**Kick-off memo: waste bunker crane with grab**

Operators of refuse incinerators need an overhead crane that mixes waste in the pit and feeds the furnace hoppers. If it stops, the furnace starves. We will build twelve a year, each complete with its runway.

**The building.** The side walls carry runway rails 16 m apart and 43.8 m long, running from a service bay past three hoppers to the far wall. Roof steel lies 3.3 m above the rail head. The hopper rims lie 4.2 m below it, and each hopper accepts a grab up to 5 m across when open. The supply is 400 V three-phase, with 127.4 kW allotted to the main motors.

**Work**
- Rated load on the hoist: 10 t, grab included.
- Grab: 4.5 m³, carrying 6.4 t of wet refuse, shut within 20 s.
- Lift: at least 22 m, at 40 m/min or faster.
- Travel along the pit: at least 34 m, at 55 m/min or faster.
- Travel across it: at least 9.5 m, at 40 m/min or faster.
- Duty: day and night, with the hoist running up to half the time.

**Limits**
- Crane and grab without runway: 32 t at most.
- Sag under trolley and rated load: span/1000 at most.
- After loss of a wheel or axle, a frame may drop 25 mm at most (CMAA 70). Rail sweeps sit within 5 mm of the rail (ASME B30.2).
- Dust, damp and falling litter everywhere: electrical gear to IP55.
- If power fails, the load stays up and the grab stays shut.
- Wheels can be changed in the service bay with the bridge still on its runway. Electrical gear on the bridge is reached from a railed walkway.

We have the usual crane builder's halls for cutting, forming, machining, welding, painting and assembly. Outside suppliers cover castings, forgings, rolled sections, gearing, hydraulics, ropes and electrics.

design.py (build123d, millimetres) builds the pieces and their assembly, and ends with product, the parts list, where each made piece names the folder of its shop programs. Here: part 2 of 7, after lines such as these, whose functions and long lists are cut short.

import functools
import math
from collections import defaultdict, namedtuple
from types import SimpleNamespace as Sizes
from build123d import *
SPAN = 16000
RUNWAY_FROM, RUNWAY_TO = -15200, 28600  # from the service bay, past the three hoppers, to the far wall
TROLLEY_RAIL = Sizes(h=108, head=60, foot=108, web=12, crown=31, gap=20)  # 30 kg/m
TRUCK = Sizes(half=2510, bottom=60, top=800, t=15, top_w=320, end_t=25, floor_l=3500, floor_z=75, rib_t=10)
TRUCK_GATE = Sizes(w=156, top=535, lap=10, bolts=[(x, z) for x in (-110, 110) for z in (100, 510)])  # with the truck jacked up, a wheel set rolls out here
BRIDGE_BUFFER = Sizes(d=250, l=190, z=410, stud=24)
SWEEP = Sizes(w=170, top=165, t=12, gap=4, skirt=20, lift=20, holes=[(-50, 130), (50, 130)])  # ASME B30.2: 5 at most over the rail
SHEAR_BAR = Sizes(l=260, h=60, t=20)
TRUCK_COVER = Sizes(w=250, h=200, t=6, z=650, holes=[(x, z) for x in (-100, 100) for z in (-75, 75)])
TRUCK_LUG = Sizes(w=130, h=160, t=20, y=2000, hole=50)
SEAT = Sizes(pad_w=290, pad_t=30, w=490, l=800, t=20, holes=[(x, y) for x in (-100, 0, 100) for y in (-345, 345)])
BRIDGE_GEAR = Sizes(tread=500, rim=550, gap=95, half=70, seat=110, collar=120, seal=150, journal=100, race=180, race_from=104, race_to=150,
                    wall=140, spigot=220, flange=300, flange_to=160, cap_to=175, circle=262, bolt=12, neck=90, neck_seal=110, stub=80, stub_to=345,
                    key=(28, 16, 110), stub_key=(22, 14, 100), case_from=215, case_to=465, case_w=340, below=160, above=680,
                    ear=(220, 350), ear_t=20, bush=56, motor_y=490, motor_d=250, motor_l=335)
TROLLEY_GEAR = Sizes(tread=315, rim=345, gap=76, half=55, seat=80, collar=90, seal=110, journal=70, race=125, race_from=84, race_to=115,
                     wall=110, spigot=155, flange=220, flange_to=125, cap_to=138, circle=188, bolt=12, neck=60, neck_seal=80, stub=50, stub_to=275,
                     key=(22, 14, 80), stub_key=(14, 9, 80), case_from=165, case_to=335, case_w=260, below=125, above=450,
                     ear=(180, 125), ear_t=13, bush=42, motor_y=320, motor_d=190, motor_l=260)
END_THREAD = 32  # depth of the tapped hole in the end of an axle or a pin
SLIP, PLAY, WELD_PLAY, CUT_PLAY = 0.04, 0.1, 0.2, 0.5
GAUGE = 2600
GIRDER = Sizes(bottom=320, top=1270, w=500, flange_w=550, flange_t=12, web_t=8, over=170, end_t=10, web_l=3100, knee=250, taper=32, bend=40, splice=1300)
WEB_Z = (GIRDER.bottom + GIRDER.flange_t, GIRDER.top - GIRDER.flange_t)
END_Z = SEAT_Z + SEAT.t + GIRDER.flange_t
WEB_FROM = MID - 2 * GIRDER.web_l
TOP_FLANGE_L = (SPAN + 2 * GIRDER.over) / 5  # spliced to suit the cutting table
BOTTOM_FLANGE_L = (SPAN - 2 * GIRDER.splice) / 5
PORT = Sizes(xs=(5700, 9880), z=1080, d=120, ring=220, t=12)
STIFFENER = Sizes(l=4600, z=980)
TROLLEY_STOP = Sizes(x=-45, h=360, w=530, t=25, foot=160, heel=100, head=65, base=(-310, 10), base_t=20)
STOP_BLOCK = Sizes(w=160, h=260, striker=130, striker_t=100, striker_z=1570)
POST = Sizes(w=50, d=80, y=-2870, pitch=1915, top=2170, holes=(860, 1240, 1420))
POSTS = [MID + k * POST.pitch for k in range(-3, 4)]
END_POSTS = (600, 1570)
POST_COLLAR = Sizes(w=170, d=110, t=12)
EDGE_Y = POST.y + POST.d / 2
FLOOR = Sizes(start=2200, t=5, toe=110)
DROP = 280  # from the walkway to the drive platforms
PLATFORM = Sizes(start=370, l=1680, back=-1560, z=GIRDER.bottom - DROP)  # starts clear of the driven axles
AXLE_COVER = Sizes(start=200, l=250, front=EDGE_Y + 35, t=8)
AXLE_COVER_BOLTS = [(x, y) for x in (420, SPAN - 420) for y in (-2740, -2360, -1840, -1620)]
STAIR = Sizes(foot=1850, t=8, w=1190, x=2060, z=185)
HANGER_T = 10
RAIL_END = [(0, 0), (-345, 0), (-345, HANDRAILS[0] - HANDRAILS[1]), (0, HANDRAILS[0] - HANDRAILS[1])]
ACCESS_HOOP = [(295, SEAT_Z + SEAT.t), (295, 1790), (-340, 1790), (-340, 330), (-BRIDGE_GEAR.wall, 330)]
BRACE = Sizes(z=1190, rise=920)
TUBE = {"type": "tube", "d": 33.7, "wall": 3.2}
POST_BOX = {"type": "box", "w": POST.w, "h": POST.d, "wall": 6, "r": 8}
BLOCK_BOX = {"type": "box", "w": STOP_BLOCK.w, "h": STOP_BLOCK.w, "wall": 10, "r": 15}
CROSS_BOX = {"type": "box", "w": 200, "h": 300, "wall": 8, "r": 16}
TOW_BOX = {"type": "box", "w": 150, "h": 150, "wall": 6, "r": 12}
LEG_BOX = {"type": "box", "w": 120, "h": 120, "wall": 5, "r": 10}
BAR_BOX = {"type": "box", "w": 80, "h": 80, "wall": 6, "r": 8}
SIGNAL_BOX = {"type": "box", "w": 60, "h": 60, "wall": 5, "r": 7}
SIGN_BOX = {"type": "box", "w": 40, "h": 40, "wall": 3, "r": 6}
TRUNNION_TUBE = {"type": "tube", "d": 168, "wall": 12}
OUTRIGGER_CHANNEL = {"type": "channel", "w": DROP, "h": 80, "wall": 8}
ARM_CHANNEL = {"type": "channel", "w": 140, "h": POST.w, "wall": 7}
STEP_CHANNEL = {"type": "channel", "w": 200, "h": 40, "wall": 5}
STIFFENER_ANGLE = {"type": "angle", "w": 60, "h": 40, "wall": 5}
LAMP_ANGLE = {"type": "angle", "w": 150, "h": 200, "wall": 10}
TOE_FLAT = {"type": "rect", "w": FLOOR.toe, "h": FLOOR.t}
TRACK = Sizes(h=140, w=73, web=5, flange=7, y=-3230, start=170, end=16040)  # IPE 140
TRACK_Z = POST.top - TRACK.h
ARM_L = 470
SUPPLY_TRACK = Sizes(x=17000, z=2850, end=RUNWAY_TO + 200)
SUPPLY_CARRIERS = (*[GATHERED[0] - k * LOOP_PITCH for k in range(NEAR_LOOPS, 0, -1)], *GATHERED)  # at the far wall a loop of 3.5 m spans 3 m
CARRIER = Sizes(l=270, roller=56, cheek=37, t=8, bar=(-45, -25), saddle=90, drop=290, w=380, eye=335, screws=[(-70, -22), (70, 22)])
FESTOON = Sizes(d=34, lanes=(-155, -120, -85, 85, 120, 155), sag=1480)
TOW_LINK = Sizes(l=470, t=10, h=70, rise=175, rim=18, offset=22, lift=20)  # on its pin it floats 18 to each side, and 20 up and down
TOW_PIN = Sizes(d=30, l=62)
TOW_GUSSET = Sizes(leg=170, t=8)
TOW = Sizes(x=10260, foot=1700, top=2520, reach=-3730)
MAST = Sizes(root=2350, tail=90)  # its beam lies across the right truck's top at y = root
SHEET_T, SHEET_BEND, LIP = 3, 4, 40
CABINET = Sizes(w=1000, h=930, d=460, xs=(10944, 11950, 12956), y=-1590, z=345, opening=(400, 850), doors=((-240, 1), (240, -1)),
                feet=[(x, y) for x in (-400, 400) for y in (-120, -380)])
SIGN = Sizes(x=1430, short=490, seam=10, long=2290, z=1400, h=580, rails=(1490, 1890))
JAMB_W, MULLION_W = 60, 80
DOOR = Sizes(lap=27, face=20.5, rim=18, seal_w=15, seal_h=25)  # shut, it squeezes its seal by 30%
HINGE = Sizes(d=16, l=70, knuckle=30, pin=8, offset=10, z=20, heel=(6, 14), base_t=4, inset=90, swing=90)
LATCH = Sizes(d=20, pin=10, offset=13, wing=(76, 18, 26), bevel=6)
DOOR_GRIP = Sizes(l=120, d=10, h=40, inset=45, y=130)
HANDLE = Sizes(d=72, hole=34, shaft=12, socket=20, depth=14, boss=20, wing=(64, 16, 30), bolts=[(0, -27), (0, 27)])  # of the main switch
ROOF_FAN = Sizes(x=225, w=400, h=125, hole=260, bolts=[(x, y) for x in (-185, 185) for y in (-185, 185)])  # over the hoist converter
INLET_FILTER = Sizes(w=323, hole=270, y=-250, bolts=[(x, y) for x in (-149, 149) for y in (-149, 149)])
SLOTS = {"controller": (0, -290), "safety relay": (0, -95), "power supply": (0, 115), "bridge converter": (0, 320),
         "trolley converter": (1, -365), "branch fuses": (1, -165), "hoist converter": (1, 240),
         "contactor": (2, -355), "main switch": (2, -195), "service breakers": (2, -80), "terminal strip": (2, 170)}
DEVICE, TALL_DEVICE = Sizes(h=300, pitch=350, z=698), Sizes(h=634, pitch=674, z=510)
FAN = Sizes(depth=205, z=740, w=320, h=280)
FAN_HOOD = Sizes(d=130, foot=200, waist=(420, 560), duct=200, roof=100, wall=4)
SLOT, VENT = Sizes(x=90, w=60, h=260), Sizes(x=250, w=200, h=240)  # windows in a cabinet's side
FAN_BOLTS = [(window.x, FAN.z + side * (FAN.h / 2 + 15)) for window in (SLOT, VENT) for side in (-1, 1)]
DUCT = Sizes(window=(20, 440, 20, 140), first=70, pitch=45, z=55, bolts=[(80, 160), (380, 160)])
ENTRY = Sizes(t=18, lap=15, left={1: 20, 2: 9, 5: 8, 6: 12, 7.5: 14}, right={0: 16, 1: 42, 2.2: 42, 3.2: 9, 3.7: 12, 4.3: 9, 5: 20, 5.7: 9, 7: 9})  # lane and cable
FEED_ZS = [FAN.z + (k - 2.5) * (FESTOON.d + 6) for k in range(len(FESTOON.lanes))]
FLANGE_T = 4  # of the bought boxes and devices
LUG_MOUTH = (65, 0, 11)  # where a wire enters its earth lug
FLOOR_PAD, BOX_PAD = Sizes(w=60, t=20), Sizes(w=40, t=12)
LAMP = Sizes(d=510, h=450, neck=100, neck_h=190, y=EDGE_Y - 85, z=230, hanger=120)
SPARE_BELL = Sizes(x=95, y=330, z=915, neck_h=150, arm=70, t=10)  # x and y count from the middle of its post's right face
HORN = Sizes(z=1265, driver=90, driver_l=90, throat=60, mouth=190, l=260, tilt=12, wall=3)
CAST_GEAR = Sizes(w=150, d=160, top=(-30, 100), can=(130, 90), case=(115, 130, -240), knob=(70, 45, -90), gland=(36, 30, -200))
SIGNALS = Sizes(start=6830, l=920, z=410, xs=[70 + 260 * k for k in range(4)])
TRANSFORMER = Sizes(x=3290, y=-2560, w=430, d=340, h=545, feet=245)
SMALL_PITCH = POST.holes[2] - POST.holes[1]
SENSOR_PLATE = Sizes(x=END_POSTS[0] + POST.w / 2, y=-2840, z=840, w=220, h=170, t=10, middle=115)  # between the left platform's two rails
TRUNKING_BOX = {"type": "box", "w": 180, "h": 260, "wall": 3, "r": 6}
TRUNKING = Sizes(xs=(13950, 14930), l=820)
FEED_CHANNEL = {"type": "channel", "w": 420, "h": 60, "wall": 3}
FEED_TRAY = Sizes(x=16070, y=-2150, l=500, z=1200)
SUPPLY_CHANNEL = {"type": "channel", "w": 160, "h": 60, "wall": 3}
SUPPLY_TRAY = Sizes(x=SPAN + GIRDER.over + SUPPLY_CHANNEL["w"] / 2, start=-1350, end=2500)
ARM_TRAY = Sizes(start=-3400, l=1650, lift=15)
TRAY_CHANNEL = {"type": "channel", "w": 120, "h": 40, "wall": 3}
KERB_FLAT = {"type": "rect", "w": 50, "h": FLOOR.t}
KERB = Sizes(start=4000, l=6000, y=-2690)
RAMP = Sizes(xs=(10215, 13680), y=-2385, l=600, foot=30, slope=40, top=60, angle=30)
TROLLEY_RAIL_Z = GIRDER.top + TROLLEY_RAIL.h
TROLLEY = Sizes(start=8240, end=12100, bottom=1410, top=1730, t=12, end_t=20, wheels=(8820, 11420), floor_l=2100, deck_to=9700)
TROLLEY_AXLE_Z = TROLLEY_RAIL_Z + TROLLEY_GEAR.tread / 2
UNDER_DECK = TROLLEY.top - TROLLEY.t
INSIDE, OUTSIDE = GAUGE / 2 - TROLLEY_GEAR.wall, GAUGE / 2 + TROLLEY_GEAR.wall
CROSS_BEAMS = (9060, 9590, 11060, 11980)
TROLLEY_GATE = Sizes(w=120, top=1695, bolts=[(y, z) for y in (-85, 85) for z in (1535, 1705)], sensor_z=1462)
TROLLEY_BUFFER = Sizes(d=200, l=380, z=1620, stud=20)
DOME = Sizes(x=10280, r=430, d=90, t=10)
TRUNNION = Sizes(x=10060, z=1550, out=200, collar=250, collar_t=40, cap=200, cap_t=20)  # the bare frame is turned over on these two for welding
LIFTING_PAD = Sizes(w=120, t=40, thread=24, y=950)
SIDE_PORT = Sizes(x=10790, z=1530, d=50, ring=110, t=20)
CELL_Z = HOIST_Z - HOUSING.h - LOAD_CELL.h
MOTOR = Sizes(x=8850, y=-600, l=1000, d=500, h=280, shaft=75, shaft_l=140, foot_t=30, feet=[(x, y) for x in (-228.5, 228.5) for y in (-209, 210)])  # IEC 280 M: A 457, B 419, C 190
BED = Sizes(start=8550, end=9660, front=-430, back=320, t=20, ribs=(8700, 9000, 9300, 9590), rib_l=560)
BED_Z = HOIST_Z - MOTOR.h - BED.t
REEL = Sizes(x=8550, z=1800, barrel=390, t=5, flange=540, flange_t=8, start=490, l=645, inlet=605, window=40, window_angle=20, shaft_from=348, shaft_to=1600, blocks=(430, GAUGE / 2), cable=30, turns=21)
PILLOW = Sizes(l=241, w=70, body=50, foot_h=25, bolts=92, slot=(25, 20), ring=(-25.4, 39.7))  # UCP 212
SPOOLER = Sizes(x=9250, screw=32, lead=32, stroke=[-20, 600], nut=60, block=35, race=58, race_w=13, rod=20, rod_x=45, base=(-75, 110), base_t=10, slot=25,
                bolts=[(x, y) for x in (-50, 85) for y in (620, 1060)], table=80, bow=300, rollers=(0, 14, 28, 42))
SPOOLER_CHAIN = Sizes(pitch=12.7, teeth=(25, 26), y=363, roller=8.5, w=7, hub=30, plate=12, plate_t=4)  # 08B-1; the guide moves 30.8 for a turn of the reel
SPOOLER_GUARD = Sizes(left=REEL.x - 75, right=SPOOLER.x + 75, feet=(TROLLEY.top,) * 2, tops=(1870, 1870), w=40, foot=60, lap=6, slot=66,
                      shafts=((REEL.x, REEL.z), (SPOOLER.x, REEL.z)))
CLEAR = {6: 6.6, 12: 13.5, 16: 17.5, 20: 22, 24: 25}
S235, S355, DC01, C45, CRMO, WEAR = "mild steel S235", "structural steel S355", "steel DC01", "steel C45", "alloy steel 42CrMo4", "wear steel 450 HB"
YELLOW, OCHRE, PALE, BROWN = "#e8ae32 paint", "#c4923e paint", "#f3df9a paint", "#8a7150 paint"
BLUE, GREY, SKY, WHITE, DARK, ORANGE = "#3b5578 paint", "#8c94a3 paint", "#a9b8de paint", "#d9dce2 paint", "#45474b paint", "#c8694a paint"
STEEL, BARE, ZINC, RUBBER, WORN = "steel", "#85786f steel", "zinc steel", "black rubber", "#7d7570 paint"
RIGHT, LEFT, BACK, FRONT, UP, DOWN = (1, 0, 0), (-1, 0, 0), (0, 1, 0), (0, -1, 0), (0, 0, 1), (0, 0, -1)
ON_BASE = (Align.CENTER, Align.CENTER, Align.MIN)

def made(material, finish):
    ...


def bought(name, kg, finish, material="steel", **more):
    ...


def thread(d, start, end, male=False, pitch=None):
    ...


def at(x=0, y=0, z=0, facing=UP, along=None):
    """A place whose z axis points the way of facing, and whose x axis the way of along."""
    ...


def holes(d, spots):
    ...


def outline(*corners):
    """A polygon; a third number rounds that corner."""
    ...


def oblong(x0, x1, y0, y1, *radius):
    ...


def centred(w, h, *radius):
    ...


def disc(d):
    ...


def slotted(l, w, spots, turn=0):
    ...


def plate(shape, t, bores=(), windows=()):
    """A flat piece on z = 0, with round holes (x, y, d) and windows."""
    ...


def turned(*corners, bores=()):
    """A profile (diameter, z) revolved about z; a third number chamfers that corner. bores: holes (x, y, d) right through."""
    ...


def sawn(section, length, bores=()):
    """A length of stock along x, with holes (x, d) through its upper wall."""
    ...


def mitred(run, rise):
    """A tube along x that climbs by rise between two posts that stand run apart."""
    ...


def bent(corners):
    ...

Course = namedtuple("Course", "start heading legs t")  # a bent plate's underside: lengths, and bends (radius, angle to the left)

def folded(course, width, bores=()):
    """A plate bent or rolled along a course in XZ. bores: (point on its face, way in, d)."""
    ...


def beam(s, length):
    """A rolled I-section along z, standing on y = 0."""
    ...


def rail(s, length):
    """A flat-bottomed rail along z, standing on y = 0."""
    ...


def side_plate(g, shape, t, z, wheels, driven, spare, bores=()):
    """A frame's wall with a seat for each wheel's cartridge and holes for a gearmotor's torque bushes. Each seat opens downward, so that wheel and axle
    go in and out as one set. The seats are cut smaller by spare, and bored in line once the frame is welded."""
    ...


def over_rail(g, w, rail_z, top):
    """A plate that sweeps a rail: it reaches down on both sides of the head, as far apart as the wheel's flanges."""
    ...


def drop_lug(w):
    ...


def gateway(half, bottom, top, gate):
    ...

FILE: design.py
@made(S355, OCHRE)
def make_truck_end():
    screws = TRUCK_GATE.bolts + [(x, TRUCK_COVER.z + z) for x, z in TRUCK_COVER.holes]
    return plate(gateway(BRIDGE_GEAR.wall, TRUCK.bottom, TRUCK.top, TRUCK_GATE), TRUCK.end_t, [(0, TRUCK_COVER.z, PORT.d), *holes(12, screws)])


@made(S355, OCHRE)
def make_truck_buffer_plate():
    return plate(oblong(-BRIDGE_GEAR.wall, BRIDGE_GEAR.wall, TRUCK.bottom, TRUCK_GATE.top + TRUCK_GATE.lap), TRUCK.end_t,
                 [(0, BRIDGE_BUFFER.z, BRIDGE_BUFFER.stud), *holes(12, SWEEP.holes), *holes(CLEAR[12], TRUCK_GATE.bolts)])


@made(S235, OCHRE)
def make_truck_cover():
    return plate(centred(TRUCK_COVER.w, TRUCK_COVER.h, 10), TRUCK_COVER.t, holes(CLEAR[12], TRUCK_COVER.holes))


@made(S355, YELLOW)
def make_rail_sweep():
    """It hangs in its slots, and rides up in them if the truck comes down on its drop lug."""
    s = SWEEP
    return plate(over_rail(BRIDGE_GEAR, s.w, 0, s.top), s.t, windows=[slotted(CLEAR[12] + s.lift, CLEAR[12], [(x, z - s.lift / 2) for x, z in s.holes], 90)])


@made(S355, YELLOW)
def make_truck_lug():
    s = TRUCK_LUG
    return plate(outline((-s.w / 2, 0), (s.w / 2, 0), (s.w / 2, s.h, 20), (-s.w / 2, s.h, 20)), s.t, [(0, s.h - s.w / 2, s.hole)])


@made(S355, OCHRE)
def make_seat_pad():
    return plate(centred(SEAT.pad_w, SEAT.l), SEAT.pad_t, holes(24, SEAT.holes))


@made(S355, OCHRE)
def make_shear_bar():  # welded against a girder's seat once the wheel diagonals are equal
    return plate(oblong(-SHEAR_BAR.l / 2, SHEAR_BAR.l / 2, 0, SHEAR_BAR.h), SHEAR_BAR.t)


@bought("cellular polyurethane crane buffer 250 x 190 on a steel base with M24 stud", 9, "#6d6a68 plastic", threads=[thread(24, (0, 0, 0), (0, 0, -TRUCK.end_t), True)])
def make_bridge_buffer():
    s = BRIDGE_BUFFER
    return turned((0, -TRUCK.end_t), (s.stud, -TRUCK.end_t), (s.stud, 0), (s.d, 0), (s.d, s.l, 15), (0, s.l))


# Girders

def end_flange_course():
    g = GIRDER
    back = (g.bend + g.flange_t) * math.tan(math.radians(g.taper / 2)), g.bend * math.tan(math.radians(g.taper / 2))
    slope = (END_Z - WEB_Z[0]) / math.sin(math.radians(g.taper))
    legs = [g.over + g.knee - back[0], (g.bend, -g.taper), slope - sum(back), (g.bend + g.flange_t, g.taper), g.splice - TAPER_FOOT - back[1]]
    return Course((-g.over, END_Z - g.flange_t), 0, legs, g.flange_t)


TAPER_FOOT = GIRDER.knee + (END_Z - WEB_Z[0]) / math.tan(math.radians(GIRDER.taper))
GIRDER_INSIDE = GIRDER.w / 2 - GIRDER.web_t


def web(bores=()):
    return plate(oblong(0, GIRDER.web_l, *WEB_Z), GIRDER.web_t, bores)


@made(S355, YELLOW)
def make_top_flange():
    return plate(oblong(0, TOP_FLANGE_L, -GIRDER.flange_w / 2, GIRDER.flange_w / 2), GIRDER.flange_t)


@made(S355, YELLOW)
def make_bottom_flange():
    return plate(oblong(0, BOTTOM_FLANGE_L, -GIRDER.flange_w / 2, GIRDER.flange_w / 2), GIRDER.flange_t)


@made(S355, YELLOW)
def make_end_flange():
    return folded(end_flange_course(), GIRDER.flange_w)


@made(S355, YELLOW)
def make_web():
    return web()


@made(S355, YELLOW)
def make_left_port_web():
    return web([((PORT.xs[0] - WEB_FROM) % GIRDER.web_l, PORT.z, PORT.d)])


@made(S355, YELLOW)
def make_right_port_web():
    return web([((PORT.xs[1] - WEB_FROM) % GIRDER.web_l, PORT.z, PORT.d)])


@made(S355, YELLOW)
def make_end_web():
    g, end = GIRDER, GIRDER.end_t - GIRDER.over
    return plate(outline((end, END_Z), (g.knee, END_Z, g.bend + g.flange_t), (TAPER_FOOT, WEB_Z[0], g.bend), (WEB_FROM, WEB_Z[0]), (WEB_FROM, WEB_Z[1]), (end, WEB_Z[1])), g.web_t)


@made(S355, YELLOW)
def make_port_ring():
    return plate(disc(PORT.ring), PORT.t, [(0, 0, PORT.d)])


@made(S355, YELLOW)
def make_diaphragm():  # free of the bottom flange and notched for the stiffeners
    w, notch = GIRDER_INSIDE, GIRDER_INSIDE - STIFFENER_ANGLE["w"] - 15
    low, high = STIFFENER.z - 15, STIFFENER.z + STIFFENER_ANGLE["h"] + 15
    half = [(w, WEB_Z[0] + 40), (w, low), (notch, low), (notch, high), (w, high), (w, WEB_Z[1])]
    return plate(outline(*half, *[(-x, z) for x, z in half[::-1]]), GIRDER.web_t, windows=[oblong(-w / 2, w / 2, WEB_Z[0] + 170, low - 70, 80)])


@made(S235, YELLOW)
def make_web_stiffener():
    return sawn(STIFFENER_ANGLE, STIFFENER.l)


@made(S355, YELLOW)
def make_girder_end():
    return plate(oblong(-GIRDER.w / 2, GIRDER.w / 2, END_Z, WEB_Z[1]), GIRDER.end_t)


@made(S355, YELLOW)
def make_end_diaphragm():  # under the trolley stop and over the truck
    return plate(oblong(-GIRDER_INSIDE, GIRDER_INSIDE, END_Z, WEB_Z[1]), GIRDER.flange_t, [(0, PORT.z, PORT.d)])


@made(S355, YELLOW)
def make_end_stiffener():
    return plate(oblong(GIRDER.w / 2, GIRDER.flange_w / 2, END_Z, WEB_Z[1]), GIRDER.flange_t)


@made(S355, YELLOW)
def make_seat_plate():
    end = GIRDER.end_t - GIRDER.over
    return plate(oblong(end, end + SEAT.w, -SEAT.l / 2, SEAT.l / 2), SEAT.t, holes(CLEAR[24], SEAT.holes),
                 [oblong(GIRDER.knee - 30, SEAT.w, -GIRDER.flange_w / 2 - 15, GIRDER.flange_w / 2 + 15)])


@made(S355, GREY)
def make_stop_face():
    return plate(oblong(-TROLLEY_STOP.w / 2, TROLLEY_STOP.w / 2, 0, TROLLEY_STOP.h), TROLLEY_STOP.t)


@made(S355, GREY)
def make_stop_rib():
    """One stands over each web of the girder."""
    s = TROLLEY_STOP
    return plate(outline((0, 0), (0, s.h), (-s.head, s.h), (-s.head, s.h - s.heel), (-s.foot, s.heel), (-s.foot, 0)), s.t)


@made(S355, GREY)
def make_stop_base():
    return plate(oblong(*TROLLEY_STOP.base, -TROLLEY_STOP.w / 2, TROLLEY_STOP.w / 2), TROLLEY_STOP.base_t)


@made(S355, DARK)
def make_stop_block():
    """Stands on end over the rail, and takes the blow through its two side walls."""
    return sawn(BLOCK_BOX, STOP_BLOCK.h)


@made(S355, GREY)
def make_stop_striker():
    return plate(centred(STOP_BLOCK.striker, STOP_BLOCK.striker, 15), STOP_BLOCK.striker_t)


@bought("crane rail 30 kg/m, 16 m", 480, STEEL)
def make_trolley_rail():
    return rail(TROLLEY_RAIL, SPAN - 2 * TROLLEY_RAIL.gap)


# Walkway

FLOOR_L = (SPAN - 2 * FLOOR.start) / 4
END_BAY, STAIR_BAY = END_POSTS[1] - END_POSTS[0] - POST.w, POSTS[0] - END_POSTS[1] - POST.w


@made(S235, BROWN)
def make_outrigger():
    return sawn(OUTRIGGER_CHANNEL, (GIRDER.flange_w - GAUGE) / 2 - EDGE_Y)


@made(S235, BROWN)
def make_short_hanger():
    return plate(oblong(-GIRDER.w / 2, GIRDER.w / 2, 0, DROP), HANGER_T)


@made(S235, BROWN)
def make_long_hanger():
    taper = math.radians(GIRDER.taper)
    top = END_Z - GIRDER.flange_t / math.cos(taper) - (END_POSTS[0] + HANGER_T - GIRDER.knee) * math.tan(taper)
    return plate(oblong(-GIRDER.w / 2, GIRDER.w / 2, 0, top - PLATFORM.z), HANGER_T)


@made(S235, GREY)
def make_floor_plate():  # chequer plate
    return plate(oblong(0, FLOOR_L, EDGE_Y + FLOOR.t, -(GAUGE + GIRDER.flange_w) / 2), FLOOR.t)


@made(S235, DARK)
def make_platform_plate():
    return plate(oblong(0, PLATFORM.l, EDGE_Y + FLOOR.t, PLATFORM.back), FLOOR.t, holes(CLEAR[6], [(x - PLATFORM.start, y) for x, y in AXLE_COVER_BOLTS[:4]]))


@made(S235, DARK)
def make_axle_cover():
    """Closes the platform's end toward the truck; with it off, a driven axle can drop and roll out."""
    s = AXLE_COVER
    return plate(oblong(0, s.l, s.front, PLATFORM.back - FLOOR.t), s.t, holes(CLEAR[6], [(x - s.start, y) for x, y in AXLE_COVER_BOLTS[:4]]))


@made(S235, OCHRE)
def make_toe_board():
    return sawn(TOE_FLAT, 2 * FLOOR_L)


@made(S235, OCHRE)
def make_platform_toe_board():
    return sawn(TOE_FLAT, PLATFORM.l)


@made(S235, OCHRE)
def make_stringer():
    low, high = PLATFORM.z + FLOOR.t, GIRDER.bottom + FLOOR.toe
    return plate(outline((STAIR.foot, low), (STAIR.x + 40, low), (FLOOR.start, STAIR.z - 40), (FLOOR.start, high), (FLOOR.start - 90, high)), STAIR.t)


@made(S235, OCHRE)
def make_step():
    return sawn(STEP_CHANNEL, STAIR.w)


@made(S235, BROWN)
def make_post():
    return sawn(POST_BOX, POST.top - PLATFORM.z, [(z - PLATFORM.z, 6) for z in POST.holes])


@made(S235, BROWN)
def make_end_post():
    return sawn(POST_BOX, POST.top - PLATFORM.z + DROP)


@made(S235, BROWN)
def make_post_collar():
    s = POST_COLLAR
    return plate(oblong(-s.w / 2, s.w / 2, -s.d, 0, 10), s.t, windows=[centred(POST.w + WELD_PLAY, 2 * POST.d)])


@made(S235, OCHRE)
def make_handrail():
    return sawn(TUBE, POST.pitch - POST.w)


@made(S235, OCHRE)
def make_platform_handrail():
    return sawn(TUBE, END_BAY)


@made(S235, OCHRE)
def make_stair_handrail():
    return mitred(STAIR_BAY, DROP)


@made(S235, OCHRE)
def make_handrail_end():
    return bent(RAIL_END)


@made(S235, BROWN)
def make_post_brace():
    return mitred(END_BAY, BRACE.rise)


@made(S235, OCHRE)
def make_access_hoop():
    return bent(ACCESS_HOOP)


@made(S235, SKY)
def make_sign_rail():
    return sawn(SIGN_BOX, SIGN.short + SIGN.seam + SIGN.long)


@made(DC01, SKY)
def make_short_sign():
    return plate(oblong(0, SIGN.short, 0, SIGN.h, 5), SHEET_T)


@made(DC01, SKY)
def make_long_sign():
    return plate(oblong(0, SIGN.long, 0, SIGN.h, 5), SHEET_T)


# Festoons

@made(S235, YELLOW)
def make_track_arm():
    return sawn(ARM_CHANNEL, ARM_L)


@bought("festoon track IPE 140, S235, 15.9 m", 205, OCHRE)
def make_festoon_track():
    return beam(TRACK, TRACK.end - TRACK.start)


@bought("festoon track IPE 140, S235, 44 m", 568, DARK)
def make_supply_track():
    return beam(TRACK, SUPPLY_TRACK.end - RUNWAY_FROM)


def carrier(rolling):
    """Hangs on the track's lower flange, whose underside is z = 0, and carries the cables on a saddle."""
    c = CARRIER
    cheek, tongue = oblong(-c.l / 2, c.l / 2, -50, 75, 25), outline((-90, -30), (-30, -c.eye - 25), (30, -c.eye - 25), (90, -30))
    with BuildPart() as piece:
        with BuildSketch(Plane.XZ):
            with Locations((0, -c.drop)):
                Circle(c.saddle)
                Circle(c.saddle - 4, mode=Mode.SUBTRACT)
        extrude(amount=c.w / 2, both=True)
        with Locations(*[at(0, side * c.w / 2, -c.drop, FRONT) for side in (-1, 1)]):
            Cylinder(c.saddle + 20, c.t)
        split(bisect_by=Plane.XY.offset(-c.drop))
        extrude(Plane.XZ * tongue, c.t / 2, both=True)
        with Locations((0, 0, c.bar[0])):
            Box(c.l - 60, 2 * c.cheek + c.t, c.bar[1] - c.bar[0], align=ON_BASE)
        for side in (-1, 1):
            extrude(Plane.XZ.offset(side * (c.cheek + c.t / 2)) * cheek, c.t / 2, both=True)
            with Locations(*[at(x, side * (c.cheek - 5), TRACK.flange + c.roller / 2, FRONT) for x in (-c.l / 3, c.l / 3)]):
                Cylinder(c.roller / 2, c.roller) if rolling else Box(c.roller, c.roller, c.roller)
        with Locations(at(0, 0, -c.eye, FRONT)):
            Hole(CLEAR[12] / 2)
        if rolling:
            with Locations(at(0, 0, -c.roller / 4 - 3 * PLAY, FRONT)):
                Cylinder(c.roller / 4, 2 * c.cheek + c.t)
        else:
            with Locations(*[(x, y, c.bar[0]) for x, y in c.screws]):
                Cylinder(12 / 2, -c.bar[0], align=ON_BASE, mode=Mode.SUBTRACT)
    return piece.part


@bought("festoon cable trolley for IPE 140, saddle 180 x 380", 14, ORANGE)
def make_cable_carrier():
    return carrier(rolling=True)


@bought("festoon end clamp for IPE 140, saddle 180 x 380", 14, ORANGE, threads=[thread(12, (x, y, CARRIER.bar[0]), (x, y, CARRIER.bar[1])) for x, y in CARRIER.screws])
def make_end_clamp():
    return carrier(rolling=False)


@made(S235, WHITE)
def make_tow_link():
    """Its window only pushes the towed carrier along the track; the wheels' side play and the track's errors pass freely."""
    s, half = TOW_LINK, TOW_PIN.d / 2 + TOW_LINK.rim
    shape = outline((0, -s.h / 2), (s.l / 2, -s.h / 2), (s.l + half, s.rise - s.lift - half - 10), (s.l + half, s.rise + s.lift + half, 20), (s.l - half, s.rise + s.lift + half, 20),
                    (s.l - half, s.rise), (s.l / 2 - 30, s.h / 2), (0, s.h / 2))
    return plate(shape, s.t, windows=[slotted(TOW_PIN.d + 2 * s.lift, TOW_PIN.d + CUT_PLAY, [(s.l, s.rise)], 90)])


@made(C45, ZINC)
def make_tow_pin():
    bar = sawn({"type": "round", "d": TOW_PIN.d}, TOW_PIN.l)
    with BuildPart() as piece:
        add(bar)
        with Locations(at(facing=LEFT)):
            Hole(12 / 2, END_THREAD)
    return piece.part


TOW_BAR_Z = TRACK_Z - CARRIER.eye - TOW_LINK.rise
TOW_LEG_Y = TOW.reach + TOW_BOX["w"] / 2
TOW_POST_Y = -OUTSIDE - DOME.d - TOW_BOX["w"] / 2
ARM_TRAY_X = TOW.x + (TOW_BOX["w"] + TRAY_CHANNEL["w"]) / 2
MAST_FOOT, MAST_LINK_Z = TRUCK.top + TOW_BOX["h"], SUPPLY_TRACK.z - CARRIER.eye - TOW_LINK.rise
MAST_FACE = SUPPLY_CARRIERS[-1] + TOW_LINK.l
MAST_REACH = (SUPPLY_TRACK.x - SPAN, MAST_FACE + BAR_BOX["h"] / 2 - MAST.root, 0)
TERMINAL_BOX = Sizes(w=400, h=300, d=240, pitch=340, on_mast=1410, on_post=2150)


@made(S235, PALE)
def make_tow_post():
    return sawn(TOW_BOX, TOW.top - TOW.foot, [(TERMINAL_BOX.on_post - TOW.foot + side * TERMINAL_BOX.pitch / 2, 6) for side in (-1, 1)])


@made(S235, WHITE)
def make_tow_arm():
    return sawn(TOW_BOX, TOW_POST_Y + TOW_BOX["w"] / 2 - TOW.reach)


@made(S235, WHITE)
def make_tow_leg():
    return sawn(LEG_BOX, TOW.top - TOW_BAR_Z + LEG_BOX["w"] / 2)


@made(S235, WHITE)
def make_tow_gusset():
    s = TOW_GUSSET
    return plate(outline((0, 0), (s.leg, 0), (s.leg, -20), (20, -s.leg), (0, -s.leg)), s.t)


@made(S235, WHITE)
def make_tow_bar():
    return sawn(BAR_BOX, TRACK.y - TOW_LEG_Y - LEG_BOX["w"] / 2 + BAR_BOX["w"] / 2)


@made(S235, OCHRE)
def make_mast_beam():  # passes under the supply loops
    return sawn(TOW_BOX, round(math.hypot(*MAST_REACH), -1) + 2 * MAST.tail)


@made(S235, DARK)
def make_tow_mast():
    return sawn(BAR_BOX, MAST_LINK_Z + TOW_LINK.h - MAST_FOOT, [(TERMINAL_BOX.on_mast - MAST_FOOT + side * TERMINAL_BOX.pitch / 2, 6) for side in (-1, 1)])


# Cabinets. A shell's back is x = 0, its door lies toward +x, and its width runs along y.

def shell_course(c):
    r = SHEET_BEND + SHEET_T
    return Course((c.d, c.h - LIP), 90, [LIP - r, (r, 90), c.d - 2 * r, (r, 90), c.h - 2 * r, (r, 90), c.d - 2 * r, (r, 90), LIP - r], SHEET_T)


def shell_bores(c):
    return [((-depth, y, 0), UP, CLEAR[12]) for y, depth in c.feet]


ROOF_SPOT = (ROOF_FAN.x, SLOTS["hoist converter"][1], CABINET.h)
ROOF_BORES = [((ROOF_SPOT[0] + x, ROOF_SPOT[1] + y, CABINET.h), DOWN, CLEAR[6]) for x, y in ROOF_FAN.bolts]


def door_size(c):
    return [size + 2 * DOOR.lap for size in c.opening]


def door(c, bores=(), windows=()):
    """A pan with four folded rims, over the cabinet's face at z = 0."""
    (w, h), r = door_size(c), SHEET_BEND + SHEET_T
    rim, bend = DOOR.rim - r, (SHEET_BEND, -90)
    across, upright = (folded(Course((SHEET_T - a / 2, DOOR.face - DOOR.rim), 90, [rim, bend, a - 2 * r, bend, rim], SHEET_T), b - 2 * r) for a, b in ((w, h), (h, w)))
    with BuildPart() as piece:
        add([across, Rot(0, 0, 90) * upright])
        for window in windows:
            extrude(window, DOOR.face, mode=Mode.SUBTRACT)
        for x, y, d in bores:
            with Locations((x, y, DOOR.face)):
                Hole(d / 2)
    return piece.part


@made(DC01, WHITE)
def make_cabinet_shell():
    return folded(shell_course(CABINET), CABINET.w, shell_bores(CABINET))


@made(DC01, WHITE)
def make_converter_shell():
    shell = folded(shell_course(CABINET), CABINET.w, shell_bores(CABINET) + ROOF_BORES)
    with BuildPart() as piece:
        add(shell)
        with Locations(ROOF_SPOT):
            Box(ROOF_FAN.hole, ROOF_FAN.hole, 4 * SHEET_T, mode=Mode.SUBTRACT)
    return piece.part


@made(DC01, WHITE)
def make_cabinet_side():  # the windows pass cables and cooling air from cabinet to cabinet
    return plate(oblong(0, CABINET.d, 0, CABINET.h, SHEET_BEND + SHEET_T), SHEET_T, holes(CLEAR[6], FAN_BOLTS + DUCT.bolts),
                 [oblong(*DUCT.window, 15), *[Pos(s.x, FAN.z) * centred(s.w, s.h, 15) for s in (SLOT, VENT)]])


@made(DC01, WHITE)
def make_cabinet_jamb():  # goes between the shell's lips with a root gap at each end
    return plate(centred(JAMB_W, CABINET.h - 2 * (LIP + CUT_PLAY)), SHEET_T)


@made(DC01, WHITE)
def make_cabinet_mullion():
    return plate(centred(MULLION_W, CABINET.h - 2 * LIP), SHEET_T)


def door_foam(c):
    w, h = (size - 2 * (SHEET_BEND + SHEET_T + 1) for size in door_size(c))
    return plate(centred(w, h), DOOR.seal_h, windows=[centred(w - 2 * DOOR.seal_w, h - 2 * DOOR.seal_w)])


@bought("self-adhesive soft EPDM foam strip 15 x 25, 2.6 m", 0.1, RUBBER, "foam")
def make_cabinet_gasket():
    return door_foam(CABINET)


DOOR_HINGE = "weld-on torque hinge 70 mm, 4 Nm, with a stop at 90 degrees"
DOOR_LATCH = "weld-on quarter-turn door clamp with wing handle and detent"


@bought(DOOR_HINGE, 0.16, WHITE)
def make_hinge_base():
    s = HINGE
    with BuildPart() as piece:
        Box(s.d, s.l, s.z, align=ON_BASE)
        with Locations(at(0, 0, s.z, FRONT)):
            Cylinder(s.d / 2, s.l)
            Box(s.d, 2 * (s.z - s.base_t), s.knuckle + 2 * PLAY, mode=Mode.SUBTRACT)
            Cylinder(s.pin / 2, s.l)
        with Locations((-s.heel[1], 0, 0)):
            Box(s.heel[1], s.l, s.base_t, align=(Align.MIN, Align.CENTER, Align.MIN))
            Box(s.base_t, s.l, s.z - s.heel[0] / 2, align=(Align.MIN, Align.CENTER, Align.MIN))
    return piece.part


@bought(DOOR_HINGE, 0.06, WHITE)
def make_hinge_leaf():
    s = HINGE
    with BuildPart() as piece:
        with BuildSketch(Plane.XZ):
            with Locations((s.offset, s.base_t + 1)):
                Rectangle(s.heel[0], s.z - s.base_t - 1, align=(Align.MAX, Align.MIN))
            with Locations((0, s.z)):
                Circle(s.d / 2)
                Rectangle(*s.heel, align=(Align.CENTER, Align.MIN))
                Circle((s.pin + PLAY) / 2, mode=Mode.SUBTRACT)
        extrude(amount=s.knuckle / 2, both=True)
    return piece.part


@bought(DOOR_LATCH, 0.06, WHITE)
def make_latch_post():
    s, top = LATCH, DOOR.face + LATCH.wing[2]
    return turned((0, 0), (s.d, 0), (s.d, DOOR.face), (s.pin, DOOR.face), (s.pin, top), (s.wing[1], top), (s.wing[1], top + 3, 1), (0, top + 3))


@bought(DOOR_LATCH, 0.2, WHITE)
def make_latch_wing():  # its bevels draw the door in
    with BuildPart() as piece:
        Box(*LATCH.wing, align=ON_BASE)
        chamfer(piece.edges().filter_by(Axis.X), LATCH.bevel)
        Hole((LATCH.pin + PLAY) / 2)
    return piece.part


@bought("weld-on bow handle 120 x 40", 0.11, WHITE)
def make_door_grip():
    s = DOOR_GRIP
    with BuildPart() as piece:
        with BuildLine(Plane.YZ):
            FilletPolyline((-s.l / 2, 0), (-s.l / 2, s.h), (s.l / 2, s.h), (s.l / 2, 0), radius=1.5 * s.d)
        with BuildSketch(), Locations((0, -s.l / 2)):
            Rectangle(1.2 * s.d, 0.6 * s.d)
        sweep()
    return piece.part


def duct_entry(cables):
    x0, x1, z0, _ = DUCT.window
    return plate(oblong(x0 - ENTRY.lap, x1 + ENTRY.lap, z0 - ENTRY.lap, DUCT.bolts[0][1] + ENTRY.lap, 8), ENTRY.t,
                 [*[(DUCT.first + DUCT.pitch * lane, DUCT.z, d) for lane, d in cables.items()], *holes(CLEAR[6], DUCT.bolts)])


@bought("cable gland plate with 5 strain-relief grommets, IP55", 0.8, "grey plastic", "nylon")
def make_left_gland_plate():
    return duct_entry(ENTRY.left)


@bought("cable gland plate with 9 strain-relief grommets, IP55", 0.8, "grey plastic", "nylon")
def make_right_gland_plate():
    return duct_entry(ENTRY.right)


@bought("cable gland plate with 6 strain-relief grommets for 34 mm, IP55", 0.4, "grey plastic", "nylon")
def make_festoon_gland_plate():
    return plate(Pos(SLOT.x, FAN.z) * centred(SLOT.w + 2 * ENTRY.lap, FAN.h + 4 * ENTRY.lap, 8), ENTRY.t, [*[(SLOT.x, z, FESTOON.d) for z in FEED_ZS], *holes(CLEAR[6], FAN_BOLTS[:2])])


@bought("outlet filter with louvres, IP55", 0.7, "grey plastic", "ABS")
def make_outlet_filter():  # without its mat
    louvres = [Pos(VENT.x, FAN.z + (k - 5.5) * VENT.h / 12) * centred(VENT.w, 11) for k in range(12)]
    return plate(Pos(VENT.x, FAN.z) * centred(VENT.w + 24, FAN.h + 4 * ENTRY.lap, 8), ENTRY.t, holes(CLEAR[6], FAN_BOLTS[2:]), louvres)


@bought("inlet filter 323 x 323 with louvres, IP55", 0.9, WHITE, "ABS")
def make_inlet_filter():  # without its mat
    s = INLET_FILTER
    return plate(centred(s.w, s.w, 8), ENTRY.t, holes(CLEAR[6], s.bolts), [Pos(0, (k - 4.5) * s.hole / 10) * centred(s.hole, 21) for k in range(10)])


@bought("roof exhaust fan with hood 24 V 170 W, 1000 m3/h, IP55", 9, WHITE)
def make_roof_fan():
    """Draws 800 m3/h through the two inlet filters and the hoist converter, whose 3 kW warm that air by 12 K."""
    # without its wheel
    s, hood = ROOF_FAN, ROOF_FAN.w - 60
    flange = plate(centred(s.w, s.w, 8), FLANGE_T, holes(CLEAR[6], s.bolts))
    with BuildPart() as piece:
        add(flange)
        Box(hood, hood, s.h, align=ON_BASE)
        Box(s.hole, s.hole, s.h - 10, align=ON_BASE, mode=Mode.SUBTRACT)
        with Locations(*[at(0, 0, z, UP, way) for z in range(30, s.h - 10, 15) for way in (RIGHT, BACK)]):
            Box(hood, s.hole - 20, 10, mode=Mode.SUBTRACT)
    return piece.part


@bought("earth cable lug M12, tinned copper", 0.05, ZINC, "copper")
def make_earth_lug():
    palm = oblong(-14, 30, -14, 14, 8)
    with BuildPart() as piece:
        extrude(palm, FLANGE_T)
        with Locations(at(*LUG_MOUTH, LEFT)):
            Cylinder(LUG_MOUTH[2] - 1, 40, align=ON_BASE)
        Hole(CLEAR[12] / 2)
    return piece.part


@made(DC01, WHITE)
def make_cabinet_door():
    return door(CABINET)


@made(DC01, WHITE)
def make_filter_door():
    s = INLET_FILTER
    return door(CABINET, [(x, s.y + y, CLEAR[6]) for x, y in s.bolts], [Pos(0, s.y) * centred(s.hole, s.hole, 5)])


HANDLE_SPOT = (SLOTS["main switch"][1] - CABINET.doors[0][0], DEVICE.z - CABINET.h / 2)


@made(DC01, WHITE)
def make_switch_door():
    return door(CABINET, [(*HANDLE_SPOT, HANDLE.hole), *[(HANDLE_SPOT[0] + x, HANDLE_SPOT[1] + y, CLEAR[6]) for x, y in HANDLE.bolts]])


@made(S235, GREY)
def make_floor_pad():
    return plate(centred(FLOOR_PAD.w, FLOOR_PAD.w), FLOOR_PAD.t, [(0, 0, 12)])


@made(S235, YELLOW)
def make_box_pad():
    return plate(centred(BOX_PAD.w, BOX_PAD.w), BOX_PAD.t, [(0, 0, 6)])

@made(S235, GREY)
def make_supply_box_plate():  # carries the runway's terminal box on the beam's web
    s = TERMINAL_BOX
    return plate(centred(s.w, s.pitch + 2 * BOX_PAD.w, 10), BOX_PAD.t, [(0, side * s.pitch / 2, 6) for side in (-1, 1)])


def device(w, h, d, pitch, fronts=1, shift=0):
    """A housing with its back on z = 0, a strap with two screw holes, and a row of lids or modules in front."""
    strap, case = centred(30, pitch + 24, 5), oblong(shift - w / 2, shift + w / 2, -h / 2, h / 2, 8)
    with BuildPart() as piece:
        extrude(strap, FLANGE_T)
        with GridLocations(0, pitch, 1, 2):
            Hole(CLEAR[6] / 2)
        extrude(case, d - 8)
        with Locations((shift, 0, d - 8)), GridLocations((w - 10) / fronts, 0, fronts, 1):
            Box((w - 10) / fronts - 6, h - 16, 8, align=ON_BASE)
    return piece.part


def module(w, d, fronts=1, size=DEVICE):
    return device(w, size.h, d, size.pitch, fronts)


@bought("regenerative frequency converter 400 V 110 kW 205 A, 310 A for a minute, with DC link terminals, safe torque off and fused brake output", 66, DARK)
def make_hoist_converter():
    return module(350, 360, 2, TALL_DEVICE)


@bought("frequency converter 400 V 15 kW 32 A for a common DC link, with safe torque off and brake output", 10, DARK)
def make_bridge_converter():
    return module(200, 240)


@bought("frequency converter 400 V 7.5 kW 18 A for a common DC link, with safe torque off and brake output", 5, DARK)
def make_trolley_converter():
    return module(140, 200)


@bought("PLC 24 V 30 W with digital, 2 A relay, counter, weighing and Ethernet modules", 3, GREY)
def make_controller():
    return module(280, 140, 7)


@bought("two-channel safety relay 24 V 3 W with four inputs and four outputs", 0.8, YELLOW)
def make_safety_relay():
    return module(90, 120, 2)


@bought("power supply 400 V to 24 V 30 A with fused outputs", 2.5, GREY)
def make_power_supply():
    return module(120, 130)


@bought("main contactor 400 V 400 A, coil 24 V", 10, GREY)
def make_contactor():
    return module(160, 220, 3)


@bought("busbar panel 400 V 400 A with fuses of 250 A, 40 A DC and 20 A DC, and a 50 A motor breaker with 22 kW pump starter", 12, GREY)
def make_branch_fuses():
    return module(240, 200, 4)


@bought("circuit breakers 400 V, 16 A and 6 A, 50 kA, on a rail", 1.2, GREY)
def make_service_breakers():
    return module(70, 110, 2)


@bought("main switch and circuit breaker 400 V 315 A with extension shaft", 7, DARK)
def make_main_switch():  # drawn switched on, its shaft in one piece with it
    case = module(140, 160, 3)
    with BuildPart() as piece:
        add(case)
        Cylinder(HANDLE.shaft / 2, CABINET.d + DOOR.face - HANDLE.depth / 2 - SHEET_T - BOX_PAD.t, align=ON_BASE)
    return piece.part


@bought("lockable door-coupling handle for the main switch, IP65", 0.3, DARK, threads=[thread(6, (x, y, 0), (x, y, 12)) for x, y in HANDLE.bolts])
def make_switch_handle():  # lets go of the shaft as the door opens; grip and rose are one piece
    s, stub = HANDLE, HANDLE.hole - CUT_PLAY
    rose = turned((0, 0), (s.socket, 0), (s.socket, -s.depth, 2), (stub, -s.depth, 1), (stub, 0), (s.d, 0), (s.d, s.boss, 3), (0, s.boss))
    with BuildPart() as piece:
        add(rose)
        with Locations((0, 0, s.boss)):
            Box(*s.wing, align=ON_BASE)
        with Locations(*s.bolts):
            Cylinder(6 / 2, 12, align=ON_BASE, mode=Mode.SUBTRACT)
    return piece.part


@bought("terminal block set 400 V 400 A with earth bar", 4, GREY)
def make_terminal_strip():
    return module(240, 130, 8)


@bought("steel terminal box 400 x 300 x 240 with terminals and glands, 400 V, IP65", 12, PALE)
def make_terminal_box():
    return device(TERMINAL_BOX.w, TERMINAL_BOX.h, TERMINAL_BOX.d, TERMINAL_BOX.pitch)


@bought("floodlight ballast box 230 V 400 W with fuse, IP65", 9, GREY)
def make_ballast_box():
    return device(150, 480, 200, POST.holes[2] - POST.holes[0], shift=70)


@bought("floodlight ballast 230 V 400 W in a ribbed cast housing, with fuse, ignitor can and isolator, IP66", 11, "#3d4654 paint", "aluminium")
def make_cast_ballast():  # the isolator's knob is in one piece with it
    s, pitch, (w, d, foot) = CAST_GEAR, POST.holes[2] - POST.holes[0], CAST_GEAR.case
    strap = plate(centred(30, pitch + 24, 5), FLANGE_T, holes(CLEAR[6], [(0, -pitch / 2), (0, pitch / 2)]))
    head, case = oblong(0, s.w, *s.top, 20), oblong(0, w, foot, 0, 20)
    with BuildPart() as piece:
        add(strap)
        extrude(head, s.d)
        extrude(case, d)
        with Locations((w / 2, (foot + s.top[0]) / 2, 0)), GridLocations(w / 4, 0, 3, 1):
            Box(12, s.top[0] - foot - 50, 24, mode=Mode.SUBTRACT)
        with Locations(at(s.w / 2, s.top[1], s.d / 2, BACK)):
            Cylinder(s.can[0] / 2, 2 * s.can[1])
        for size, length, y in (s.knob, s.gland):
            with Locations(at(w, y, d / 2, RIGHT)):
                Cylinder(size / 2, length, align=ON_BASE)
        with Locations(at(w, s.knob[2], d / 2, RIGHT)):
            Box(1.2 * s.knob[0], 18, 1.5 * s.knob[1], align=ON_BASE)
    return piece.part


@bought("junction box 100 x 130 x 70 with terminals, IP65", 1, GREY)
def make_junction_box():
    return device(100, 130, 70, SMALL_PITCH)


@bought("emergency stop button station 24 V, two channels, IP65", 0.6, "red plastic")
def make_stop_button():
    case = device(80, 110, 60, SMALL_PITCH)
    with BuildPart() as piece:
        add(case)
        Cylinder(11, 80, align=ON_BASE)
        with Locations((0, 0, 80)):
            Cylinder(20, 12, align=ON_BASE)
    return piece.part


@bought("laser distance sensor 24 V 5 W with slow-down and stop outputs, IP65", 1.2, BLUE)
def make_limit_sensor():
    return device(80, 130, 90, SMALL_PITCH)


@made(S235, DARK)
def make_sensor_plate():
    s = SENSOR_PLATE
    return plate(oblong(-s.w / 2, s.w / 2, -s.h, 0), s.t, [(side * SMALL_PITCH / 2, -s.middle, 6) for side in (-1, 1)])


@bought("filter fan with hood and down duct 24 V 90 W, 800 m3/h, IP55", 7, "#f2c94c paint", threads=[thread(6, (x, z, 0), (x, z, ENTRY.t)) for x, z in FAN_BOLTS])
def make_cabinet_fan():
    """Draws its air through the slots at the duct's foot, away from falling dust. It is screwed on from inside the cabinet."""
    # without its wheel and mat
    s, h = FAN, FAN_HOOD
    left, right, top = s.depth - s.w / 2, s.depth + s.w / 2, s.z + s.h / 2 + 2 * ENTRY.lap

    def hood(inset, back):
        face = outline((left + inset, top - inset), (left + inset, h.waist[1], 60), (right - h.duct + inset, h.waist[0], 60),
                       (right - h.duct + inset, h.foot + inset, 0.45 * h.duct - inset), (right - inset, h.foot + inset, 0.45 * h.duct - inset), (right - inset, top - inset))
        side = outline((back, h.foot), (h.d - inset, h.foot), (h.d - inset, top - h.roof - inset, 60), (h.d - h.roof - inset, top - inset), (back, top - inset))
        with BuildPart() as form:
            extrude(face, h.d)
            extrude(Plane.ZY * side, right, dir=RIGHT, mode=Mode.INTERSECT)
        return form.part
    outside, inside = hood(0, 0), hood(h.wall, ENTRY.t)
    with BuildPart() as piece:
        add(outside)
        add(inside, mode=Mode.SUBTRACT)
        for window in (SLOT, VENT):
            with Locations((window.x, s.z)):
                Box(window.w, window.h, ENTRY.t, align=ON_BASE, mode=Mode.SUBTRACT)
        with Locations(*FAN_BOLTS):
            Cylinder(6 / 2, ENTRY.t, align=ON_BASE, mode=Mode.SUBTRACT)
        with Locations((right - h.duct / 2, h.foot, (h.d + ENTRY.t) / 2)), GridLocations(h.duct / 7, 0, 6, 1):
            Box(22, 0.6 * h.duct, 0.7 * h.d, mode=Mode.SUBTRACT)
    return piece.part


@bought("lighting transformer 400 V to 230 V 5 kVA with fuses, IP55", 85, "#a5a58c paint")
def make_transformer():
    s = TRANSFORMER
    with BuildPart() as piece:
        Box(2 * s.feet + 40, s.d / 2, 6, align=ON_BASE)
        with GridLocations(2 * s.feet, 0, 2, 1):
            Hole(CLEAR[12] / 2)
        Box(s.w, s.d, 0.55 * s.h, align=ON_BASE)
        Box(s.w - 30, s.d - 30, s.h, align=ON_BASE)
        chamfer(piece.edges().group_by(Axis.Z)[-1], 12)
    return piece.part


@made(S235, OCHRE)
def make_lamp_hanger():
    angle = sawn(LAMP_ANGLE, LAMP.hanger)
    with BuildPart() as piece:
        add(angle)
        with Locations((LAMP.hanger / 2, EDGE_Y - LAMP.y, 0)):
            Hole(CLEAR[12] / 2)
    return piece.part


def bell(top, bulb):
    """A spun reflector under a neck that is top long, with a tapped flange at z = 0."""
    r, neck, h = LAMP.d / 2, LAMP.neck / 2, LAMP.h
    inside = [(0, 70 - h), (neck - 20, 70 - h), (neck, 110 - h), (neck / 2, -top - 6)] if bulb else [(0, -top - 6)]
    with BuildPart() as piece:
        with BuildSketch(Plane.XZ):
            with BuildLine():
                Polyline((neck + 25, -top), (neck, 20 - top), (neck, -14), (2.2 * neck, -14), (2.2 * neck, 0), (6, 0), (6, -25), (0, -25), *inside,
                         (neck + 20, -top - 6), (r - 22, -h), (r, -h), (r, 25 - h), (r - 18, 25 - h))
                RadiusArc((neck + 25, -top), (r - 18, 25 - h), 2 * (h - top))
            make_face()
        revolve()
    return piece.part


@bought("bell floodlight 230 V 400 W with lamp, IP65", 9, GREY, "aluminium", threads=[thread(12, (0, 0, 0), (0, 0, -25))])
def make_floodlight():
    return bell(LAMP.neck_h, bulb=True)


@bought("spare bell reflector 510 with neck, empty", 5, GREY, "aluminium", threads=[thread(12, (0, 0, 0), (0, 0, -25))])
def make_spare_bell():
    return bell(SPARE_BELL.neck_h, bulb=False)


@made(S235, BROWN)
def make_bell_bracket():
    """The spare bell is stowed under it on one bolt."""
    s, half = SPARE_BELL, SPARE_BELL.arm / 2
    return plate(outline((0, -30), (s.arm, -30, 15), (s.x + half, s.y + half, 30), (s.x - half, s.y + half, 30), (0, 60)), s.t, [(s.x, s.y, CLEAR[12])])


@bought("signal horn 24 V 25 W, 110 dB, with M12 stem, IP65", 1.8, WHITE, "aluminium", threads=[thread(12, (0, 0, 0), (0, 0, -16), True)])
def make_horn():
    """Sounds before the crane moves; it points along the walkway and a little down."""
    s = HORN
    driver = turned((0, -16), (12, -16), (12, 0), (s.driver, 0, 15), (s.driver, s.driver_l, 8), (0, s.driver_l))
    trumpet = turned((0, -20), (s.throat, -20), (s.throat, 0), (s.mouth, s.l), (s.mouth - 2 * s.wall, s.l), (s.throat - 2 * s.wall, 10), (0, 10))
    with BuildPart() as piece:
        add([driver, Pos(0, 0, s.driver_l) * Rot(s.tilt, 0, 0) * trumpet])
    return piece.part


@made(S235, SKY)
def make_signal_bar():
    return sawn(SIGNAL_BOX, SIGNALS.l, [(x, CLEAR[12]) for x in SIGNALS.xs])


@bought("pendant LED signal lamp 24 V 5 W with M12 stem, IP65", 1.6, "#d9893c plastic", "aluminium", threads=[thread(12, (0, 0, 0), (0, 0, 30), True)])
def make_signal_lamp():
    return turned((0, 30), (12, 30), (12, 0), (36, 0), (36, -75), (130, -115), (130, -180), (110, -180), (110, -280, 30), (0, -280))


# Cable ways

@made(S235, YELLOW)
def make_trunking():
    return sawn(TRUNKING_BOX, TRUNKING.l)


@made(S235, WHITE)
def make_feed_tray():
    return sawn(FEED_CHANNEL, FEED_TRAY.l)


@made(S235, YELLOW)
def make_supply_tray():  # along the girders' ends
    return sawn(SUPPLY_CHANNEL, SUPPLY_TRAY.end - SUPPLY_TRAY.start)


@made(S235, WHITE)
def make_arm_tray():
    return sawn(TRAY_CHANNEL, ARM_TRAY.l)


@made(S235, YELLOW)
def make_tray_post():
    return sawn(BAR_BOX, FEED_TRAY.z - FEED_CHANNEL["wall"] - TRUCK.top)


@made(S235, GREY)
def make_cable_kerb():  # makes a trough with the toe board
    return sawn(KERB_FLAT, KERB.l)


def ramp_course():
    s, up, down = RAMP, (SHEET_BEND + SHEET_T, RAMP.angle), (SHEET_BEND, -RAMP.angle)
    half = s.top / 2 + s.foot + s.slope * math.cos(math.radians(s.angle)) + (up[0] + down[0]) * math.sin(math.radians(s.angle))
    return Course((-half, 0), 0, [s.foot, up, s.slope, down, s.top, down, s.slope, up, s.foot], SHEET_T)


@made(DC01, YELLOW)
def make_cable_ramp():  # covers the cables that cross the walkway
    return folded(ramp_course(), RAMP.l)


CROSS_TRAY = Sizes(x=CROSS_BEAMS[2] + CROSS_BOX["w"] / 2, l=1900, z=UNDER_DECK - CROSS_BOX["r"] - TRAY_CHANNEL["h"])


@made(S235, PALE)
def make_side_tray():
    return sawn(TRAY_CHANNEL, CROSS_TRAY.x - TROLLEY.deck_to)


@made(S235, PALE)
def make_cross_tray():
    return sawn(TRAY_CHANNEL, CROSS_TRAY.l)


# Trolley frame

@made(S355, PALE)
def make_trolley_top():
    w = TROLLEY_GEAR.wall
    return plate(oblong(TROLLEY.start, TROLLEY.end, -w, w), TROLLEY.t, [(REEL.x + side * PILLOW.bolts, 0, 12) for side in (-1, 1)])


TRUNNION_BORE = (TRUNNION.x, TRUNNION.z, TRUNNION_TUBE["d"] + WELD_PLAY)


def trolley_side(spare=0):
    return side_plate(TROLLEY_GEAR, oblong(TROLLEY.start, TROLLEY.end, TROLLEY.bottom, UNDER_DECK), TROLLEY.t, TROLLEY_AXLE_Z, TROLLEY.wheels, TROLLEY.wheels[1], spare,
                      [TRUNNION_BORE, (SIDE_PORT.x, SIDE_PORT.z, SIDE_PORT.d)])


@made(S355, PALE)
def make_trolley_side():
    return trolley_side()


@made(S355, PALE)
def make_trolley_drop_lug():
    return drop_lug(2 * (TROLLEY_GEAR.wall - TROLLEY.t))


@made(S355, PALE)
def make_trolley_bottom():
    return plate(centred(TROLLEY.floor_l, 2 * (TROLLEY_GEAR.wall - TROLLEY.t)), TROLLEY.t)


@made(S355, PALE)
def make_trolley_end():
    return plate(gateway(TROLLEY_GEAR.wall, TROLLEY.bottom, TROLLEY.top, TROLLEY_GATE), TROLLEY.end_t, holes(12, TROLLEY_GATE.bolts))


@made(S355, PALE)
def make_trolley_buffer_plate():
    """Its foot is the trolley's rail sweep."""
    shape, sensor = over_rail(TROLLEY_GEAR, 2 * TROLLEY_GEAR.wall, TROLLEY_RAIL_Z, TROLLEY.top), [(side * SMALL_PITCH / 2, TROLLEY_GATE.sensor_z, 6) for side in (-1, 1)]
    return plate(shape, TROLLEY.end_t, [(0, TROLLEY_BUFFER.z, TROLLEY_BUFFER.stud), *holes(CLEAR[12], TROLLEY_GATE.bolts), *sensor])


DOME_Z = CELL_Z - DOME.r
DOME_COURSE = Course((DOME.x - DOME.r + DOME.t, TROLLEY.bottom), 90, [DOME_Z - TROLLEY.bottom, (DOME.r - DOME.t, -180), DOME_Z - TROLLEY.bottom], DOME.t)


@made(S355, PALE)
def make_dome_plate():
    """Two of them and the band make the round pedestal that carries the tow post and stiffens the side beam under the drum."""
    with BuildSketch() as shape:
        with Locations((DOME.x, DOME_Z)):
            Circle(DOME.r)
            Rectangle(2 * DOME.r, DOME.r, align=(Align.CENTER, Align.MIN), mode=Mode.INTERSECT)
            Rectangle(2 * DOME.r, DOME_Z - TROLLEY.bottom, align=(Align.CENTER, Align.MAX))
    return plate(shape.sketch, DOME.t, [TRUNNION_BORE])


@made(S355, PALE)
def make_dome_band():
    return folded(DOME_COURSE, DOME.d - 2 * DOME.t)


@made(S355, PALE)
def make_trunnion():
    """Passes through both walls of a side beam."""
    return sawn(TRUNNION_TUBE, 2 * TROLLEY_GEAR.wall + TRUNNION.out)


@made(S355, PALE)
def make_trunnion_collar():
    return plate(disc(TRUNNION.collar), TRUNNION.collar_t, [(0, 0, TRUNNION_BORE[2])])


@made(S355, PALE)
def make_trunnion_cap():
    return plate(disc(TRUNNION.cap), TRUNNION.cap_t)


@made(S355, PALE)
def make_lifting_pad():
    """Takes an erector's M24 swivel hoist ring of 4 t. The finished trolley is slung by three of them, which stand on the cross beams round its centre of gravity."""
    s = LIFTING_PAD
    return plate(centred(s.w, s.w, 10), s.t, [(0, 0, s.thread)])


@made(S355, PALE)
def make_side_port_ring():
    return plate(disc(SIDE_PORT.ring), SIDE_PORT.t, [(0, 0, SIDE_PORT.d)])


@made(S355, PALE)
def make_cross_beam():
    return sawn(CROSS_BOX, 2 * INSIDE)


@made(S355, PALE)
def make_cross_plate():
    return plate(outline((-INSIDE, TROLLEY.bottom), (MOTOR.y, TROLLEY.bottom), (BED.front, UNDER_DECK), (-INSIDE, UNDER_DECK)), TROLLEY.t)


def guard_feet(s, y=0):
    return [(s.left - 0.6 * s.foot, y, s.feet[0]), (s.right + 0.6 * s.foot, y, s.feet[1])]


@made(S355, PALE)
def make_deck():
    well = (REEL.x + REEL.flange / 2 + 30, REEL.start - 22)
    screws = [*[(REEL.x + side * PILLOW.bolts, REEL.blocks[0]) for side in (-1, 1)], *[(SPOOLER.x + x, y) for x, y in SPOOLER.bolts],
              *[foot[:2] for foot in guard_feet(SPOOLER_GUARD, SPOOLER_CHAIN.y)]]
    return plate(outline((TROLLEY.start, -INSIDE), (TROLLEY.deck_to, -INSIDE), (TROLLEY.deck_to, INSIDE), (well[0], INSIDE), (*well, 15), (TROLLEY.start, well[1])),
                 TROLLEY.t, holes(12, screws))


@made(S355, YELLOW)
def make_bed_rib():
    return plate(oblong(0, BED.rib_l, TROLLEY.top, BED_Z), BED.t)


@made(S355, PALE)
def make_motor_bed():
    s, cut = BED, (MOTOR.x + 290, BED.front + BED.rib_l + 40)
    return plate(outline((s.start, s.front), (s.end, s.front), (s.end, cut[1]), (*cut, 20), (cut[0], s.back), (s.start, s.back)), s.t, [(MOTOR.x + x, y, 20) for x, y in MOTOR.feet])
